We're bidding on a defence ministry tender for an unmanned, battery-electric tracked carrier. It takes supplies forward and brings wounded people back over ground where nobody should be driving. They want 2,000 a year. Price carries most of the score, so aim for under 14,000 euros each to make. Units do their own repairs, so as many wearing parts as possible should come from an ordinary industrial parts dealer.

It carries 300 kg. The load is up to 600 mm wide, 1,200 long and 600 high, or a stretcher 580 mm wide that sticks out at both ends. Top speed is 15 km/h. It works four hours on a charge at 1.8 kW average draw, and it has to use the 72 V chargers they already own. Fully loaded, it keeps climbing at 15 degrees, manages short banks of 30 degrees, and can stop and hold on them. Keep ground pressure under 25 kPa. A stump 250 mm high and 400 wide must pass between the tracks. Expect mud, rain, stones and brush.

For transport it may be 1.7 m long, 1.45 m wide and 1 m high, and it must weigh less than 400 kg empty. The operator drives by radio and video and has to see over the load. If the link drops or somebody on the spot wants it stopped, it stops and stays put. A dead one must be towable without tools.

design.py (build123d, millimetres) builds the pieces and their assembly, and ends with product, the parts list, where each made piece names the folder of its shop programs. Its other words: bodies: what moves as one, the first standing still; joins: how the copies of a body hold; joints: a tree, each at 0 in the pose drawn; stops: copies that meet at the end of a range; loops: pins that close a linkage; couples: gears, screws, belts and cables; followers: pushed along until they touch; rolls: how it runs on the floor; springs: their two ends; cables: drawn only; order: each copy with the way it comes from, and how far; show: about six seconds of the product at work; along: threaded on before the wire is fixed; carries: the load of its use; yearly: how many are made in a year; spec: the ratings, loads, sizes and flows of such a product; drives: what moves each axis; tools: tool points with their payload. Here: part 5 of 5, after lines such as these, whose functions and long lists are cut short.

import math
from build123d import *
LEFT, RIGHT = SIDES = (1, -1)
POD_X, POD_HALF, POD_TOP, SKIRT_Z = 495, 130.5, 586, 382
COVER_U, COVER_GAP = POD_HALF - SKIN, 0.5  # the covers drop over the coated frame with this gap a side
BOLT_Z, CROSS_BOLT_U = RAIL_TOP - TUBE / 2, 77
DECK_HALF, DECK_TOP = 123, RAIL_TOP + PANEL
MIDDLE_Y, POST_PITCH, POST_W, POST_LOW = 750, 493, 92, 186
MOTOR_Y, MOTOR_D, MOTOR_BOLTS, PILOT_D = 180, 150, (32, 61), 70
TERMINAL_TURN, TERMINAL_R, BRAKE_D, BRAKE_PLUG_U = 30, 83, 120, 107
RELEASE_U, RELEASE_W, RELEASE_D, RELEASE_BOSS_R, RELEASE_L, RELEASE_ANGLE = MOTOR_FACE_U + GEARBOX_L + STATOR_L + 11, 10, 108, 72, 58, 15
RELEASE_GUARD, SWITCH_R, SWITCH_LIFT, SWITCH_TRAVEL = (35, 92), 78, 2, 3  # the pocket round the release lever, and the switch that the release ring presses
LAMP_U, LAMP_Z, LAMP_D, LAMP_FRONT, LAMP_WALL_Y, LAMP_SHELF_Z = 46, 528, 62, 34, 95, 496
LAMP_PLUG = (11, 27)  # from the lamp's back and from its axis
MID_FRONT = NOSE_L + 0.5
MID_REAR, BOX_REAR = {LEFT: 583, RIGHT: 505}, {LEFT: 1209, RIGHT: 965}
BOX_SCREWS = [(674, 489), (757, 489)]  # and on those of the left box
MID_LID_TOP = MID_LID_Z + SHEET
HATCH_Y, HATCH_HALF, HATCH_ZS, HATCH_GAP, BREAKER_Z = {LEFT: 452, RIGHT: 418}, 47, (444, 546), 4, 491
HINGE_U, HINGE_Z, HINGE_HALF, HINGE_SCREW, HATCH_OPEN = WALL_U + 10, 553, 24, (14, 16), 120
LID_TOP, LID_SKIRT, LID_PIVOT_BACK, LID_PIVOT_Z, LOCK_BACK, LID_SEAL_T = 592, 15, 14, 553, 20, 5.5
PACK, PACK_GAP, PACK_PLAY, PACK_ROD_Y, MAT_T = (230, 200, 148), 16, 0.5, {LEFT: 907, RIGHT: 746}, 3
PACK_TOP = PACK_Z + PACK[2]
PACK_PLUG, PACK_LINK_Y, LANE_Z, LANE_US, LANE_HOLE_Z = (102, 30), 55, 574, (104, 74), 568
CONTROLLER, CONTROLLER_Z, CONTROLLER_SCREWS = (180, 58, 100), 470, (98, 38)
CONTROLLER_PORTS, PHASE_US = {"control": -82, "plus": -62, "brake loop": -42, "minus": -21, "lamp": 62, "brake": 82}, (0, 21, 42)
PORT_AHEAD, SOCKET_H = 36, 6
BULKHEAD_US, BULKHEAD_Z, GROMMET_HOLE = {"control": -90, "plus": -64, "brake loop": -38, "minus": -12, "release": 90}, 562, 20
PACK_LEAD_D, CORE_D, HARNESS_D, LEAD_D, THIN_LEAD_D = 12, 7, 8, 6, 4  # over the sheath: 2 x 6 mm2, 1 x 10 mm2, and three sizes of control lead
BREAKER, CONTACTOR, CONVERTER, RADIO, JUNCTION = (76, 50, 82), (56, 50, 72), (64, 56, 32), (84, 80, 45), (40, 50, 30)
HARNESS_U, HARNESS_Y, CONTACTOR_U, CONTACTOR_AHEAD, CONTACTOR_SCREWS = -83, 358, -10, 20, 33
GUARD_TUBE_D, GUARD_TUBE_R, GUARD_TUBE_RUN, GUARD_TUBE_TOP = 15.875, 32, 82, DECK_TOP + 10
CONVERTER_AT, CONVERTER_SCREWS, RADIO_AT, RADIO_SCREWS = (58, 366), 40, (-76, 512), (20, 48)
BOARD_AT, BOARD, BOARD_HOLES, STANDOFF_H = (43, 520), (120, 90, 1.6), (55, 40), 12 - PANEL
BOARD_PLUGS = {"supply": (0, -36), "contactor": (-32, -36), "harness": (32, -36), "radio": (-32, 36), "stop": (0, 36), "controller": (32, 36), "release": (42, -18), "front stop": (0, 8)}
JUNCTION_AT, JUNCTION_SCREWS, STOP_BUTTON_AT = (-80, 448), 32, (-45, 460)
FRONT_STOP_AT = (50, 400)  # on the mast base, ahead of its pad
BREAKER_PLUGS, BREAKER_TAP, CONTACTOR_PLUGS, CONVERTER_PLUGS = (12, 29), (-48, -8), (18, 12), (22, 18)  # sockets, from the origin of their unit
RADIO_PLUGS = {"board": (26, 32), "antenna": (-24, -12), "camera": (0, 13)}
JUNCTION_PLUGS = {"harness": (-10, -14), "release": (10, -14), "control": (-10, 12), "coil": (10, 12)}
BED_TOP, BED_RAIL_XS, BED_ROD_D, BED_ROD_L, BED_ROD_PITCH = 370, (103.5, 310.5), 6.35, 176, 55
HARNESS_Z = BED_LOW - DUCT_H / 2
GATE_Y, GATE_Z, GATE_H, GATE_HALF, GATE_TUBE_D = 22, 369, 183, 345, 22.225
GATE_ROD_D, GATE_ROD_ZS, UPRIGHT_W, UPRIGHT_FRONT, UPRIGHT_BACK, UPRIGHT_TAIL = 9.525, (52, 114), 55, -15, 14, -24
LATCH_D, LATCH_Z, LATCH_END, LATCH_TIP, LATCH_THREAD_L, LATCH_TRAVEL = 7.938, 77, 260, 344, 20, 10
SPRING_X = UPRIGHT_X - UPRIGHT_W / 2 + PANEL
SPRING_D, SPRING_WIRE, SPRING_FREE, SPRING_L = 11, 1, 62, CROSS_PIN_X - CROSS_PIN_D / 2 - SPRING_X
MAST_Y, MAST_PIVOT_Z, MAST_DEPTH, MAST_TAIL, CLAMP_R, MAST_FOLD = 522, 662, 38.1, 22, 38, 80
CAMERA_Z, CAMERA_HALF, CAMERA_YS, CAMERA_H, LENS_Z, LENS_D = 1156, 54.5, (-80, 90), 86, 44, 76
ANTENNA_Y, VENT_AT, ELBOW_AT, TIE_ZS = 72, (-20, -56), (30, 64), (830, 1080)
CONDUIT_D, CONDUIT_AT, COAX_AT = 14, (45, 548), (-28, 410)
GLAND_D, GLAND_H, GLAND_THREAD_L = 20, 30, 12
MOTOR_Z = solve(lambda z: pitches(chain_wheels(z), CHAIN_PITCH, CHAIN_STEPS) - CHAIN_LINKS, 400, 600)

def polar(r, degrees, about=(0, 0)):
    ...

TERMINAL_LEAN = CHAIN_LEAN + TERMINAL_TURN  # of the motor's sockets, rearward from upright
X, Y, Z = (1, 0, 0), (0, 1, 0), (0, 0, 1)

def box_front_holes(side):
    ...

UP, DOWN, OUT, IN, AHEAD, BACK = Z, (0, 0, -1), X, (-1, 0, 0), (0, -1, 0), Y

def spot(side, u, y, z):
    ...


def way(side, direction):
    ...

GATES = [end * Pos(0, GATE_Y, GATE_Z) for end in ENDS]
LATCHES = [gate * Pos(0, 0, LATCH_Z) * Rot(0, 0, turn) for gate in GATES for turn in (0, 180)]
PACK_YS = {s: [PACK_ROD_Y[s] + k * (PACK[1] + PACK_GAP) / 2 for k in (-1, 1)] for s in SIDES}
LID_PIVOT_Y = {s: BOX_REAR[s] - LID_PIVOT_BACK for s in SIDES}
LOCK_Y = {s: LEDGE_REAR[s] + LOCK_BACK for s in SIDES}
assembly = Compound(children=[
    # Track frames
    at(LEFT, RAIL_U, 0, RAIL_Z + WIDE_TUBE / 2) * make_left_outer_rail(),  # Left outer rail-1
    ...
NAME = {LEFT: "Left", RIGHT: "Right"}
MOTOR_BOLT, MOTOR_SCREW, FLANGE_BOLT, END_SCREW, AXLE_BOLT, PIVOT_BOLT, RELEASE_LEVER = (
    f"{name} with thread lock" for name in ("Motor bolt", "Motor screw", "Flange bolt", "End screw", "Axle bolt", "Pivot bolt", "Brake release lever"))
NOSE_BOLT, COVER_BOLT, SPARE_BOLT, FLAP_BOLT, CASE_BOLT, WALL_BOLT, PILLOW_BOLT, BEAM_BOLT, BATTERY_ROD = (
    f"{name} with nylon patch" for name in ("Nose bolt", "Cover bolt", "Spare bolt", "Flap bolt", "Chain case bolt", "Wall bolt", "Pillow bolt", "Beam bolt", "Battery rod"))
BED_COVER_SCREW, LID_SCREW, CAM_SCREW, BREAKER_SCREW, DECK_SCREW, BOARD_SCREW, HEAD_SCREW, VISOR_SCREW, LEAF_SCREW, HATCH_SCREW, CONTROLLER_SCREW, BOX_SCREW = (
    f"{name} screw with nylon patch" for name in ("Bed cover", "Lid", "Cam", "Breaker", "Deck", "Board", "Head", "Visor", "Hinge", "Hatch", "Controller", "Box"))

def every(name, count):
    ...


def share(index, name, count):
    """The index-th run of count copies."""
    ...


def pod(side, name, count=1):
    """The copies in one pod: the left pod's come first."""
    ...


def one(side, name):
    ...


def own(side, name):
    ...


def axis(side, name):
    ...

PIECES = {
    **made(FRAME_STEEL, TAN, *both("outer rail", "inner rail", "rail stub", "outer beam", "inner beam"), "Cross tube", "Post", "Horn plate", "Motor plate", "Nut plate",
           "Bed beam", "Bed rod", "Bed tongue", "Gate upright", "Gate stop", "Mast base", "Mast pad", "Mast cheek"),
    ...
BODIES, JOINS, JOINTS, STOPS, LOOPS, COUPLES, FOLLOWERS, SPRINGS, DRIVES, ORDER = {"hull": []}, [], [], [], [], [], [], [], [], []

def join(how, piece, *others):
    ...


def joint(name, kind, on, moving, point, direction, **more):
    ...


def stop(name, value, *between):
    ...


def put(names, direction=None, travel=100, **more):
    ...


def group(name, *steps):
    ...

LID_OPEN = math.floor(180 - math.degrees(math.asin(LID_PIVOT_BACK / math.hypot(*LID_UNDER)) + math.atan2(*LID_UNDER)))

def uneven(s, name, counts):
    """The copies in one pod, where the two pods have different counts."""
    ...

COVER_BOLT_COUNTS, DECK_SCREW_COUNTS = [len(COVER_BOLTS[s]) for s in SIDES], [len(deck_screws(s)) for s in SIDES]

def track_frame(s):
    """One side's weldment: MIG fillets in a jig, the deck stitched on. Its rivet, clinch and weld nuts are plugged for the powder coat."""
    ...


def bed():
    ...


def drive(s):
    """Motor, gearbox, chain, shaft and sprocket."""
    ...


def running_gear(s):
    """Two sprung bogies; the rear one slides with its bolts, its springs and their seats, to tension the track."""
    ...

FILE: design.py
def covers(s):
    """Electrics, housing, battery box and nose of one pod."""
    out, inward, left = way(s, OUT), way(s, IN), s == LEFT
    housing, bulkhead, hatch, breaker, lid = own(s, "housing"), one(s, "Bulkhead"), one(s, "Hatch"), one(s, "Main breaker"), own(s, "box lid")
    leaves, walls, front, rear = [one(s, "Hinge fixed leaf"), one(s, "Hinge moving leaf")], every(f"{NAME[s]} box side", 2), own(s, "box front"), own(s, "box rear")
    nuts, washers, pivots = pod(s, "Pivot nut", 2), pod(s, "Friction washer", 2), pod(s, PIVOT_BOLT, 2)
    seal, body, barrel, cam, cam_screw = own(s, "lid seal"), *(one(s, n) for n in ("Lock body", "Lock barrel", "Lock cam", CAM_SCREW))
    (in_deck, in_duct), in_bulkhead, in_front = pod(s, "Harness seal", 2), pod(s, "Grommet", len(BULKHEAD_US)), uneven(s, "Wall grommet", [len(box_front_holes(k)) for k in SIDES])
    hatch_nuts, hinge_nuts, lid_nuts, controller_nuts, cushion = pod(s, "Hatch nut", 2), pod(s, "Hinge nut", 2), pod(s, "Lid nut", 8), pod(s, "Controller nut", 4), one(s, "Hatch cushion")
    wall_nuts, wall_bolts, sills, studs = pod(s, "Wall nut", 8), pod(s, WALL_BOLT, 8), every(f"{NAME[s]} sill", 2), pod(s, "Guard stud", 2)
    box_nuts, box_screws = ([share(k, n, len(BOX_SCREWS)) * left for k in range(2)] for n in ("Box nut", BOX_SCREW))
    bolts, deck_bolts = uneven(s, COVER_BOLT, COVER_BOLT_COUNTS), uneven(s, DECK_SCREW, DECK_SCREW_COUNTS)
    joint(axis(s, "hatch"), "hinge", "hull", [hatch, leaves[1], *hatch_nuts, *pod(s, HATCH_SCREW, 2)], spot(s, HINGE_U, HATCH_Y[s], HINGE_Z), (0, -s, 0), range=[0, HATCH_OPEN], holds_by=leaves)
    stop(axis(s, "hatch"), 0, hatch, cushion)
    stop(axis(s, "hatch"), HATCH_OPEN, *leaves)
    joint(axis(s, "lid"), "hinge", "hull", [lid, seal, body, one(s, "Lock nut")], spot(s, 0, LID_PIVOT_Y[s], LID_PIVOT_Z), IN, range=[0, LID_OPEN], after={axis(s, "lock"): 90}, holds_by=[washers[0], lid])
    stop(axis(s, "lid"), 0, lid, walls[0])
    stop(axis(s, "lid"), LID_OPEN, lid, rear)  # past upright, so its weight keeps it open
    joint(axis(s, "lock"), "hinge", axis(s, "lid"), [barrel, cam, cam_screw], spot(s, 0, LOCK_Y[s], LID_TOP), Z, holds_by=[body, barrel])  # the stops inside it that allow a quarter turn are not drawn
    join("weld", housing, bulkhead, own(s, "housing wall"), *sills)  # in closed seams
    for sill in sills:
        join("weld", sill, bulkhead, own(s, "housing wall"))
    join("press", own(s, "nose"), *studs)
    join("press", housing, *lid_nuts, *hinge_nuts, *wall_nuts)
    join("press", bulkhead, *controller_nuts)
    join("press", hatch, *hatch_nuts)
    join("glue", housing, cushion)
    join("glue", own(s, "deck"), own(s, "wall seal"))
    join("glue", lid, seal)
    for tray, mat in zip(pod(s, "Battery tray", 2), pod(s, "Battery mat", 2)):
        join("glue", tray, mat)
    for wall, pivot_nut, fixings in zip(walls, nuts, box_nuts):
        join("weld", wall, front, rear)
        join("press", wall, pivot_nut, *fixings)
    join("press", one(s, "Harness tube"), in_deck, in_duct)
    join("snap", bulkhead, *in_bulkhead)  # a grommet's soft lip is squeezed through its hole
    join("snap", own(s, "housing wall"), *in_front)
    units = ["Converter-1", "Radio-1"] if left else ["Junction block-1"]
    return [
        put(in_duct, path=[way(s, (-300, 0, 0)), (0, 0, 100)]), put([in_deck, own(s, "wall seal")], UP, 30), put([one(s, "Contactor"), *units], UP), put(deck_bolts, UP), *([put("Control board-1", UP), put(every(BOARD_SCREW, 4), UP)] if left else []),
        group(axis(s, "housing"), put(housing), put(lid_nuts, DOWN, 220), put(hinge_nuts, path=[way(s, (-30, 0, 0)), (0, 0, -200)]),
              put(wall_nuts[:4], inward, 30), put(wall_nuts[4:], out, 30), put(wall_bolts[:4], out), put(wall_bolts[4:], inward),
              group(axis(s, "bulkhead"), put(bulkhead), put(controller_nuts, BACK, 30)), put("@" + axis(s, "bulkhead"), AHEAD), put(own(s, "housing wall"), BACK), put(sills, DOWN),
              put([*in_bulkhead, one(s, "Bay vent")], AHEAD), put(one(s, "Bay vent nut"), BACK, 30), put(one(s, "Motor controller"), AHEAD), put(pod(s, CONTROLLER_SCREW, 4), AHEAD),
              put(breaker, path=[way(s, (-20, 0, 0)), (0, 0, -170)]), put(pod(s, BREAKER_SCREW, 2), out), put(cushion, out),
              group(axis(s, "hatch"), put(hatch), put(hatch_nuts, inward)), put("@" + axis(s, "hatch"), out), put(leaves, out), put(pod(s, LEAF_SCREW, 2) + pod(s, HATCH_SCREW, 2), out)),
        put("@" + axis(s, "housing"), UP, 260),
        group(axis(s, "box"), put(front), put(walls[0], out), put(rear, inward, 300), put(walls[1], inward), put([nuts[0], *box_nuts[0]], inward, 30), put([nuts[1], *box_nuts[1]], out, 30),
              *([put(box_screws[0], out), put(box_screws[1], inward), put("Emergency stop button-1", BACK), put("Stop button nut-1", AHEAD)] if left else [])),
        put("@" + axis(s, "box"), UP, 260), put(in_front, path=[(0, 125, 0), (0, 0, 100)]),
        group(axis(s, "nose"), put(own(s, "nose")), put(studs, inward, 30), put(one(s, "Chain guard"), out, 30), put(pod(s, "Guard nut", 2), out, 30)), put("@" + axis(s, "nose"), UP, 260),
        put(pod(s, NOSE_BOLT, 2), AHEAD), put(bolts[::2], out), put(bolts[1::2] + ([] if left else every(SPARE_BOLT, 2)), inward),
        put(pod(s, "Battery mat", 2) + pod(s, BATTERY_ROD, 2), UP, 220), put(pod(s, "Battery pack", 2), UP, 220), put(one(s, "Battery clamp"), UP), put(pod(s, "Battery nut", 2), UP),
        put(washers[0], out), put(washers[1], inward),
        group(axis(s, "lid"), put(lid), put(seal, DOWN), put([body, barrel], UP), put(one(s, "Lock nut"), DOWN), put(cam, DOWN), put(cam_screw, DOWN)),
        put("@" + axis(s, "lid"), path=[(0, 0, 0.01), (0, 16, 0), (0, 0, 100)]), put(pivots[0], out), put(pivots[1], inward), put(own(s, "gasket"), UP), put(pod(s, "Lid spacer", 8), UP, 30)]


def gate(g):
    """The front (0) or rear (1) gate with its two sprung bolts."""
    name, k = f"{('front', 'rear')[g]} gate", SIDES[g]
    uprights, lows, rods, top = share(g, "Gate upright", 3), share(g, "Gate low tube", 2), share(g, "Gate rod", 2), share(g, "Gate top tube", 1)[0]
    springs, sleeves, pins, pivots, clips, stops = (share(g, n, 2) for n in ("Bolt spring", "Bolt sleeve", "Spring pin", "Gate pin", "Gate clip", "Gate stop"))
    bolts, handles, nuts, locks = (share(g, n, 2) for n in ("Gate bolt", "Gate handle", "Handle nut", "Handle lock nut"))
    latches, y = [f"{name} bolt {j + 1}" for j in range(2)], GATES[g].position.Y
    joint(name, "hinge", "hull", [*uprights, *lows, *rods, top, *springs, *sleeves], (0, y, GATE_Z), (k, 0, 0), range=[0, 90], after=dict.fromkeys(latches, LATCH_TRAVEL), holds_by="hand")
    stop(name, 0, uprights[0], stops[0])
    stop(name, 90, uprights[0], stops[0])
    for upright in uprights:
        join("weld", upright, top, *rods)
    steps = [put(uprights), put(lows, (0, -k, 0)), put(rods, (k, 0, 0), 700), put(top, UP)]
    hang = [put(handles, (0, -k, 0), turn={"at": [0, y, GATE_Z + GATE_ROD_ZS[1]], "axis": X, "angle": -90 * k})]
    for j, d in enumerate((k, -k)):
        joint(latches[j], "slide", name, [bolts[j], handles[j], nuts[j], locks[j], pins[j]], (d * LATCH_TIP, y, GATE_Z + LATCH_Z), (-d, 0, 0), range=[0, LATCH_TRAVEL])
        stop(latches[j], 0, pins[j], uprights[2 * j])
        stop(latches[j], LATCH_TRAVEL, pins[j], sleeves[j])
        SPRINGS.append({"copy": springs[j], "from": [name, [d * SPRING_X, y, GATE_Z + LATCH_Z]], "to": [latches[j], [d * (SPRING_X + SPRING_L), y, GATE_Z + LATCH_Z]]})
        join("weld", lows[j], uprights[1], uprights[2 * j])
        join("press", bolts[j], pins[j])
        join("snap", pivots[j], clips[j])
        hang += [put(pivots[j], path=[(-d * 16, 0, 0), (0, 20 * k, 0), (0, 0, -80)]), put(clips[j], DOWN, 30),
                 group(f"{latches[j]} spring", put(springs[j]), put(sleeves[j], (-d, 0, 0))), put(f"@{latches[j]} spring", path=[(0, 40 * k, 0), (0, 0, 200)]),
                 group(latches[j], put(bolts[j]), put(nuts[j], (-d, 0, 0))), put("@" + latches[j], path=[(-d * 70, 0, 0), (0, 60 * k, 0), (0, 0, 200)], aside={handles[j]: (-d * 100, 0, 0)}),
                 put(locks[j], path=[(-d * 20, 0, 0), (0, 60 * k, 0), (0, 0, 200)]), put(pins[j], path=[(0, 40 * k, 0), (0, 0, 200)])]
    return [group(name, *steps), put("@" + name, (0, -k, 0), 150), *hang]


def mast():
    cheeks, nuts, ties, screws = every("Mast cheek", 2), every("Mast nut", 2), every("Cable tie", 2), every(HEAD_SCREW, 4)
    head_nuts, visor_nuts = every("Head nut", 4), every("Visor nut", 4)
    head = ["Camera box-1", "Mast bush-1", "Camera-1", "Camera ring-1", "Conduit elbow-1", "Elbow nut-1", "Visor-1", "Antenna-1", "Antenna nut-1", "Vent-1", "Vent nut-1", *every(VISOR_SCREW, 4), *head_nuts, *visor_nuts]
    joint("mast", "hinge", "hull", ["Mast-1", "Mast head-1", "Mast lever-1", nuts[1], *ties, *screws, *head], (POD_X, MAST_Y, MAST_PIVOT_Z), IN, range=[0, MAST_FOLD], holds_by=["Mast lever-1", cheeks[0]])
    stop("mast", 0, "Mast lever-1", cheeks[0])
    stop("mast", MAST_FOLD, "Mast lever-1", cheeks[0])
    join("weld", "Mast base-1", *cheeks, "Mast pad-1", "Mast guard-1", "Guard wall-1")
    join("weld", "Mast guard-1", "Guard wall-1")
    join("weld", "Mast-1", "Mast head-1")
    join("press", "Camera box-1", *head_nuts, *visor_nuts)
    join("snap", "Mast head-1", "Mast bush-1")
    join("tie", "Mast-1", *ties)
    return [
        group("mast base", put("Mast base-1"), put("Mast pad-1", DOWN), put(cheeks, UP), put("Mast guard-1", UP), put("Guard wall-1", IN), put("Conduit gland-1", UP), put("Gland nut-1", DOWN, 30),
              put("Antenna socket-1", path=[(0, 0, 20), (100, 0, 0)]), put("Socket nut-1", DOWN, 30),
              put("Emergency stop button-2", UP), put("Stop button nut-2", DOWN)),
        put(["@mast base"], UP, 100), put("Housing lid-1", UP), put(every(LID_SCREW, 16), UP, 20),
        group("camera box", put("Camera box-1"), put(head_nuts, UP), *(put(visor_nuts[2 * j:2 * j + 2], path=[(0, 0, -2), (-20 * k, 0, 0), (0, 0, 40)]) for j, k in enumerate(SIDES))),
        group("mast", put("Mast-1"), put("Mast head-1", UP), put("Mast bush-1", UP), put("@camera box", UP), put(screws, DOWN, 20), put("Camera-1", AHEAD), put("Camera ring-1", path=[(0, 46, 0), (0, 0, 100)]),
              put("Conduit elbow-1", BACK), put("Elbow nut-1", path=[(0, -30, 0), (-20, 0, 0), (0, 0, 60)]),
              group("visor", put("Visor-1"), put(["Antenna-1", "Vent-1"], UP), put(["Antenna nut-1", "Vent nut-1"], DOWN)), put("@visor", UP), put(every(VISOR_SCREW, 4), UP)),
        put("@mast", UP, 200), put(["Mast bolt-1", "Mast lever-1"], OUT, 60), put(nuts, IN, 30), put(ties, in_place="tied")]


ORDER += [track_frame(LEFT), put("@left frame"), bed(), put("@bed", IN, 200), track_frame(RIGHT), put("@right frame", IN, 200)]
for s in SIDES:
    ORDER += drive(s) + running_gear(s)
for s in SIDES:
    ORDER += covers(s)
ORDER += [*gate(0), *gate(1), put("Bed cover-1", UP), put(every(BED_COVER_SCREW, 4), UP), *mast(), put(every("Crate", 2), UP, 400), put("Top crate-1", UP, 400)]
for crate, rows in (("Crate-1", (0, 6)), ("Crate-2", (8, 14))):
    join("rests", crate, *(share(row, "Bed rod", 3)[1] for row in rows))
join("rests", "Top crate-1", "Crate-1")

# Supply rails
#   72 V: each pod has two packs, each fused 63 A. Pack lead (2 x 6 mm2) > its own pole of the main breaker > contactor > motor controller, in single cores of 10 mm2
#     (limited to 125 A of phase current, for 20 s at most, and 60 A from the packs). The packs meet only behind the breaker, so with it off a free plug is dead.
#     A pod's two packs read each other's voltage through their link lead, with the breaker on or off: the fuller one closes its output switch, and the other
#     only while it is within 1 V of it, so that 8 A at most passes between them. Unlinked, both stay open. They are charged in place, through their second sockets.
#   12 V 10 A: the isolated converter, fed from the left breaker through a 5 A fuse at its terminal. It supplies the control board (fused 5 A), and through it radio, camera and both contactor coils.
#   3.3 V 0.1 A: the regulator on the control board.
# Drivers and inputs
#   Motors: three phase leads (10 mm2) from each pod's controller. Brakes, Hall encoders and winding sensors: one lead to the same controller. Lamps: its 12 V lamp output.
#     Each brake's current runs through the brake loop and its contactor's auxiliary contact, so an open contactor applies the brake even while the turning motor keeps the controller alive.
#   Controllers: CAN and the enable line from the control board, the right one through the harness under the bed and the junction block.
#   Contactors: a low-side switch each on the control board.
#   Stop buttons: each has two channels in its own lead of four cores, and the board joins the two buttons in series. One channel lies in the coils' supply, the other in the enable line, without which a controller's bridge and brake output are dead.
#     Either stops both drives and applies both brakes; the board reads both, and refuses to drive if they differ.
#   Brake releases: each has a switch that opens in the first third of its lever's travel. Both lie in the enable line, behind the stop buttons: the left one on its own lead
#     to the board, the right one through the junction block and the harness. While either brake is freed by hand neither track can be driven, and the other brake stays on.
#   Camera: the conduit to its gland, and a lead from there to the radio's network switch. Antenna: coaxial lead inside the mast. Radio: serial line to the control board.
# Plugs on the control board, no two alike: supply JST VH 2; JST XH with 2 ways for the contactor, 3 the release switch, 4 the radio, 5 the rear stop button, 6 the controller, 7 the front stop button, 8 the harness.
CABLES = []
POWER, SIGNAL = "#d8641c rubber", "black rubber"
PORT_Y, PORT_Z, PLUG_Z = MID_FRONT - PORT_AHEAD, CONTROLLER_Z + CONTROLLER[2] / 2, DECK_TOP + STANDOFF_H + BOARD[2] + 8
CONTACTOR_TOP, CONVERTER_TOP, RADIO_TOP, JUNCTION_TOP = (DECK_TOP + size[2] for size in (CONTACTOR, CONVERTER, RADIO, JUNCTION))


def lead(s, *points, body="hull"):
    """Points (u, y, z, direction) of a cable in one pod."""
    return [[body, list(spot(s, u, y, z)), list(way(s, direction))] for u, y, z, direction in points]


def cable(d, finish, *stretches):
    CABLES.append({"d": d, "finish": finish, "through": [point for stretch in stretches for point in stretch]})


def plug(name, direction=UP):
    return BOARD_AT[0] + BOARD_PLUGS[name][0], BOARD_AT[1] + BOARD_PLUGS[name][1], PLUG_Z, direction


def to_port(name):
    return (BULKHEAD_US[name], MID_FRONT + 2, BULKHEAD_Z, AHEAD), (CONTROLLER_PORTS[name], PORT_Y, PORT_Z, DOWN)


def on_stator(u, r=TERMINAL_R):
    return u, *polar(r, 90 - TERMINAL_LEAN, (MOTOR_Y, MOTOR_Z)), (0, *polar(-1, 90 - TERMINAL_LEAN))


def on_contactor(s, i, k, direction):
    return CONTACTOR_U + i * CONTACTOR_PLUGS[0], HATCH_Y[s] - CONTACTOR_AHEAD + k * CONTACTOR_PLUGS[1], CONTACTOR_TOP, direction


def on_radio(name, direction):
    return RADIO_AT[0] + RADIO_PLUGS[name][0], RADIO_AT[1] + RADIO_PLUGS[name][1], RADIO_TOP, direction


def on_junction(name, direction):
    return JUNCTION_AT[0] + JUNCTION_PLUGS[name][0], JUNCTION_AT[1] + JUNCTION_PLUGS[name][1], JUNCTION_TOP, direction


def under_bed(down):
    """The harness from a deck through its tube into the duct, or the other way."""
    points = [(HARNESS_U, HARNESS_Y, DECK_TOP + 25, DOWN), (HARNESS_U, HARNESS_Y, HARNESS_Z + GUARD_TUBE_R, DOWN), (HARNESS_U - GUARD_TUBE_R, HARNESS_Y, HARNESS_Z, IN), (-POD_X + 100, HARNESS_Y, HARNESS_Z, IN)]
    return points if down else [(u, y, z, tuple(-c for c in direction)) for u, y, z, direction in points[::-1]]


for s in SIDES:
    y, wall, breaker_u, breaker_z = HATCH_Y[s], MID_REAR[s], COVER_U - BREAKER[0], BREAKER_Z + BREAKER_PLUGS[1]
    past_clamp = [(CROSS_BOLT_U - 16, PACK_ROD_Y[s] + k * 16, LANE_Z + 4, AHEAD) for k in SIDES]
    for u, pack_y, detour in zip(LANE_US, PACK_YS[s], ([], past_clamp)):
        cable(PACK_LEAD_D, POWER, lead(s, (PACK_PLUG[0], pack_y + 8, PACK_TOP + 10, AHEAD), *detour, (u, PACK_YS[s][0] - 96, LANE_Z - 2.5, AHEAD),
                                       (u, wall + 2, LANE_HOLE_Z, AHEAD), (u, y + 3 * PACK_LEAD_D, LANE_HOLE_Z, AHEAD), (u, y, BREAKER_Z + BREAKER[2] / 2, DOWN)))
    cable(THIN_LEAD_D, SIGNAL, lead(s, (0, PACK_YS[s][0] + PACK_LINK_Y, PACK_TOP, UP), *[(0, PACK_ROD_Y[s] + k * 34, PACK_TOP + 20, BACK) for k in (-1, 1)], (0, PACK_YS[s][1] - PACK_LINK_Y, PACK_TOP, DOWN)))
    cable(CORE_D, POWER, lead(s, (breaker_u, y + BREAKER_PLUGS[0], breaker_z, IN), on_contactor(s, 1, 1, DOWN)))
    cable(CORE_D, POWER, lead(s, on_contactor(s, -1, -1, UP), (-46, y - 40, 535, (-0.5, -0.5, 1)), *to_port("plus")))
    cable(CORE_D, SIGNAL, lead(s, (breaker_u, y - BREAKER_PLUGS[0], breaker_z, IN), (10, y - 36, 546, (-0.8, -0.8, 0.6)), *to_port("minus")))
    cable(THIN_LEAD_D, SIGNAL, lead(s, on_contactor(s, 1, -1, UP), (-20, y - 42, 532, (-0.7, -0.4, 1)), *to_port("brake loop")))
    for u in PHASE_US:
        cable(CORE_D, POWER, lead(s, (u, PORT_Y, PORT_Z, UP), (u, PORT_Y, PORT_Z + 11, UP), (u, PORT_Y - 28, PORT_Z + 39, AHEAD), on_stator(u)))
    cable(LEAD_D, SIGNAL, lead(s, (CONTROLLER_PORTS["brake"], PORT_Y, PORT_Z, UP), (CONTROLLER_PORTS["brake"] + 16, PORT_Y - 34, PORT_Z + 32, (0.4, -1, 0)), on_stator(BRAKE_PLUG_U, BRAKE_D / 2)))
    cable(THIN_LEAD_D, SIGNAL, lead(s, (CONTROLLER_PORTS["lamp"], PORT_Y, PORT_Z, UP), (LANE_US[0] - 22, PORT_Y - 14, LANE_Z - 4, (1, -0.7, 0.4)), (LANE_US[0], PORT_Y - 60, LANE_Z, AHEAD),
                                    (LANE_US[0], LAMP_WALL_Y + 14, LANE_Z, AHEAD), (LAMP_U + 22, LAMP_WALL_Y - LAMP_PLUG[0], LANE_Z + 2, IN), (LAMP_U, LAMP_WALL_Y - LAMP_PLUG[0], LAMP_Z + LAMP_PLUG[1], DOWN)))

CONVERTER_IN, CONVERTER_OUT = ((CONVERTER_AT[0] + k * CONVERTER_PLUGS[0], CONVERTER_AT[1] + CONVERTER_PLUGS[1]) for k in SIDES)
cable(LEAD_D, POWER, lead(LEFT, (COVER_U + BREAKER_TAP[0], HATCH_Y[LEFT] - BREAKER[1] / 2, BREAKER_Z + BREAKER_TAP[1], AHEAD), (*CONVERTER_IN, CONVERTER_TOP, DOWN)))
cable(LEAD_D, SIGNAL, lead(LEFT, (*CONVERTER_OUT, CONVERTER_TOP, UP), (36, 416, CONVERTER_TOP + 30, BACK), (38, 452, CONVERTER_TOP + 24, BACK), plug("supply", DOWN)))
cable(THIN_LEAD_D, SIGNAL, lead(LEFT, plug("contactor"), (6, 480, CONTACTOR_TOP + 2, (-0.2, -0.2, 1)), (-12, 461, CONTACTOR_TOP + 22, (-1, -1, 0)), on_contactor(LEFT, -1, 1, DOWN)))
cable(LEAD_D, SIGNAL, lead(LEFT, plug("radio"), (-22, 552, RADIO_TOP + 28, IN), on_radio("board", DOWN)))
cable(LEAD_D, SIGNAL, lead(LEFT, plug("controller"), (40, 520, 535, (-1, -1, 0.3)), (BULKHEAD_US["control"], 400, BULKHEAD_Z, AHEAD), *to_port("control")))
TO_RELEASE = (BULKHEAD_US["release"], MID_FRONT + 2, BULKHEAD_Z, AHEAD), on_stator(RELEASE_U, SWITCH_R)
cable(THIN_LEAD_D, SIGNAL, lead(LEFT, plug("release"), (sum(LANE_US) / 2, HATCH_Y[LEFT] + 10, BULKHEAD_Z - 6, AHEAD), *TO_RELEASE))
cable(THIN_LEAD_D, SIGNAL, lead(RIGHT, on_junction("release", UP), (-66, 424, 520, (0.3, -0.2, 1)), (0, 404, 568, (1, -0.4, 0)), (62, 378, 566, (1, -0.8, 0)), *TO_RELEASE))
CHANNEL_U, CHANNEL_Z = 0.5 - DECK_HALF, DECK_TOP + 4  # beside the battery trays, where it is not in the packs' way
cable(5, SIGNAL, lead(LEFT, plug("stop"), (0, 530, 510, (-0.6, 0, 1)), *[(STOP_BUTTON_AT[0], MID_REAR[LEFT] + y, LANE_HOLE_Z, BACK) for y in (-8, 12)], (-85, MID_REAR[LEFT] + 55, 490, (-0.4, 0, -1)),
                      (CHANNEL_U, PACK_YS[LEFT][0] - 112, CHANNEL_Z, BACK), (CHANNEL_U, PACK_YS[LEFT][1] + 100, CHANNEL_Z, BACK), (-95, BOX_REAR[LEFT] - 72, 438, (1, 0, 0.6)),
                      (STOP_BUTTON_AT[0], BOX_REAR[LEFT] - 44, STOP_BUTTON_AT[1], BACK)))
cable(5, SIGNAL, lead(LEFT, plug("front stop"), (44, 490, 498, AHEAD), (46, 436, 498, AHEAD), (*FRONT_STOP_AT, MID_LID_TOP - 44, UP)))
cable(HARNESS_D, SIGNAL, lead(LEFT, plug("harness"), (40, 490, 478, IN), (-30, 484, 480, IN), (HARNESS_U, 444, 482, AHEAD), (HARNESS_U, HARNESS_Y + 45, 482, AHEAD), *under_bed(True)),
      lead(RIGHT, *under_bed(False), (HARNESS_U - 4, HARNESS_Y + 38, JUNCTION_TOP + 38, BACK), on_junction("harness", DOWN)))
cable(LEAD_D, SIGNAL, lead(RIGHT, on_junction("control", UP), (BULKHEAD_US["control"], JUNCTION_AT[1] + 12, BULKHEAD_Z - 70, UP), (BULKHEAD_US["control"], JUNCTION_AT[1] - 58, BULKHEAD_Z, AHEAD), *to_port("control")))
cable(THIN_LEAD_D, SIGNAL, lead(RIGHT, on_junction("coil", UP), (-66, 455, CONTACTOR_TOP + 2, (0.2, -0.2, 1)), (-46, 431, CONTACTOR_TOP + 26, (1, -1.2, 0)), on_contactor(RIGHT, -1, 1, DOWN)))
cable(5, SIGNAL, lead(LEFT, on_radio("antenna", UP), (-64, 450, 520, (0.6, -0.8, 0.3)), (*COAX_AT, MID_LID_TOP - 14, UP)))
cable(6, "#c9b8ac rubber", lead(LEFT, (*COAX_AT, MID_LID_TOP + 100, UP), (COAX_AT[0] + 14, COAX_AT[1] + 36, 740, (0.4, 1, 0)), (0, MAST_Y - 50, 690, DOWN), (0, MAST_Y - 50, 622, DOWN), (0, MAST_Y - 30, 602, BACK), (0, MAST_Y - 10, 622, UP)),
      lead(LEFT, (0, MAST_Y - 10, MAST_PIVOT_Z - 12, UP), (0, MAST_Y - 10, MAST_PIVOT_Z + 60, UP), (0, MAST_Y, CAMERA_Z - 40, UP), (0, MAST_Y, CAMERA_Z + 4, UP), (0, MAST_Y + 36, CAMERA_Z + 40, BACK), (0, MAST_Y + ANTENNA_Y, CAMERA_Z + CAMERA_H - 11, UP), body="mast"))
BEHIND_MAST = MAST_Y + (MAST_DEPTH + CONDUIT_D) / 2 + 0.2
cable(CONDUIT_D, "black plastic", lead(LEFT, (ELBOW_AT[0] + 42, MAST_Y + CAMERA_YS[1] + 32, CAMERA_Z + ELBOW_AT[1] - 16, (-0.4, -0.2, -1)), (39, MAST_Y + 98, CAMERA_Z - 5, (-0.5, -0.6, -0.8)),
                                   *[(4, BEHIND_MAST, z, DOWN) for z in (TIE_ZS[1] - 6, TIE_ZS[0])], body="mast"),
      lead(LEFT, (*CONDUIT_AT, MID_LID_TOP + 50, DOWN), (*CONDUIT_AT, MID_LID_TOP + GLAND_H / 2, DOWN)))
cable(LEAD_D, SIGNAL, lead(LEFT, (*CONDUIT_AT, MID_LID_TOP - GLAND_THREAD_L, DOWN), (-15, 536, 515, IN), on_radio("camera", DOWN)))
cable(5, SIGNAL, lead(LEFT, (10, MAST_Y + CAMERA_YS[0] + 45, CAMERA_Z + LENS_Z + 10, BACK), (ELBOW_AT[0], MAST_Y + CAMERA_YS[1] - 10, CAMERA_Z + ELBOW_AT[1], BACK), body="mast"))

product = {
    "name": "Tracked cargo carrier, unmanned ground vehicle",
    "yearly": 2000,
    "pieces": PIECES,
    "bodies": BODIES,
    "joins": JOINS,
    "joints": JOINTS,
    "stops": STOPS,
    "loops": LOOPS,
    "couples": COUPLES,
    "followers": FOLLOWERS,
    "springs": SPRINGS,
    "drives": DRIVES,
    "cables": CABLES,
    "order": ORDER,
    "rolls": {"along": [0, -1, 0], "wheels": [[axis(s, "wheel 1"), pod(s, "Tyre", 4)[0]] for s in SIDES], "driven_by": "left wheel 1"},
    "tools": [{"on": "Bed beam-2", "at": [0, MIDDLE_Y, BED_TOP], "payload_kg": 300}],
    "carries": [{"on": every("Bed beam", 3) + every("Bed rail", 4) + every("Bed side rail", 4), "newtons": 3000}],
    "show": [
        {"move": {"left drive": 720, "right drive": 720}, "seconds": 3, "steady": True},
        {"move": {"front gate bolt 1": LATCH_TRAVEL, "front gate bolt 2": LATCH_TRAVEL}, "seconds": 0.4},
        {"move": {"front gate": 90}, "seconds": 1.2},
        {"move": {"left drive": 240, "right drive": 240}, "seconds": 2, "steady": True},
    ],
    "spec": {"size": [1515, 1290, 1280], "grams": 340000, "volts": 72, "watts": 1800, "run_hours": 4, "use": "vehicle, outdoor"},
}
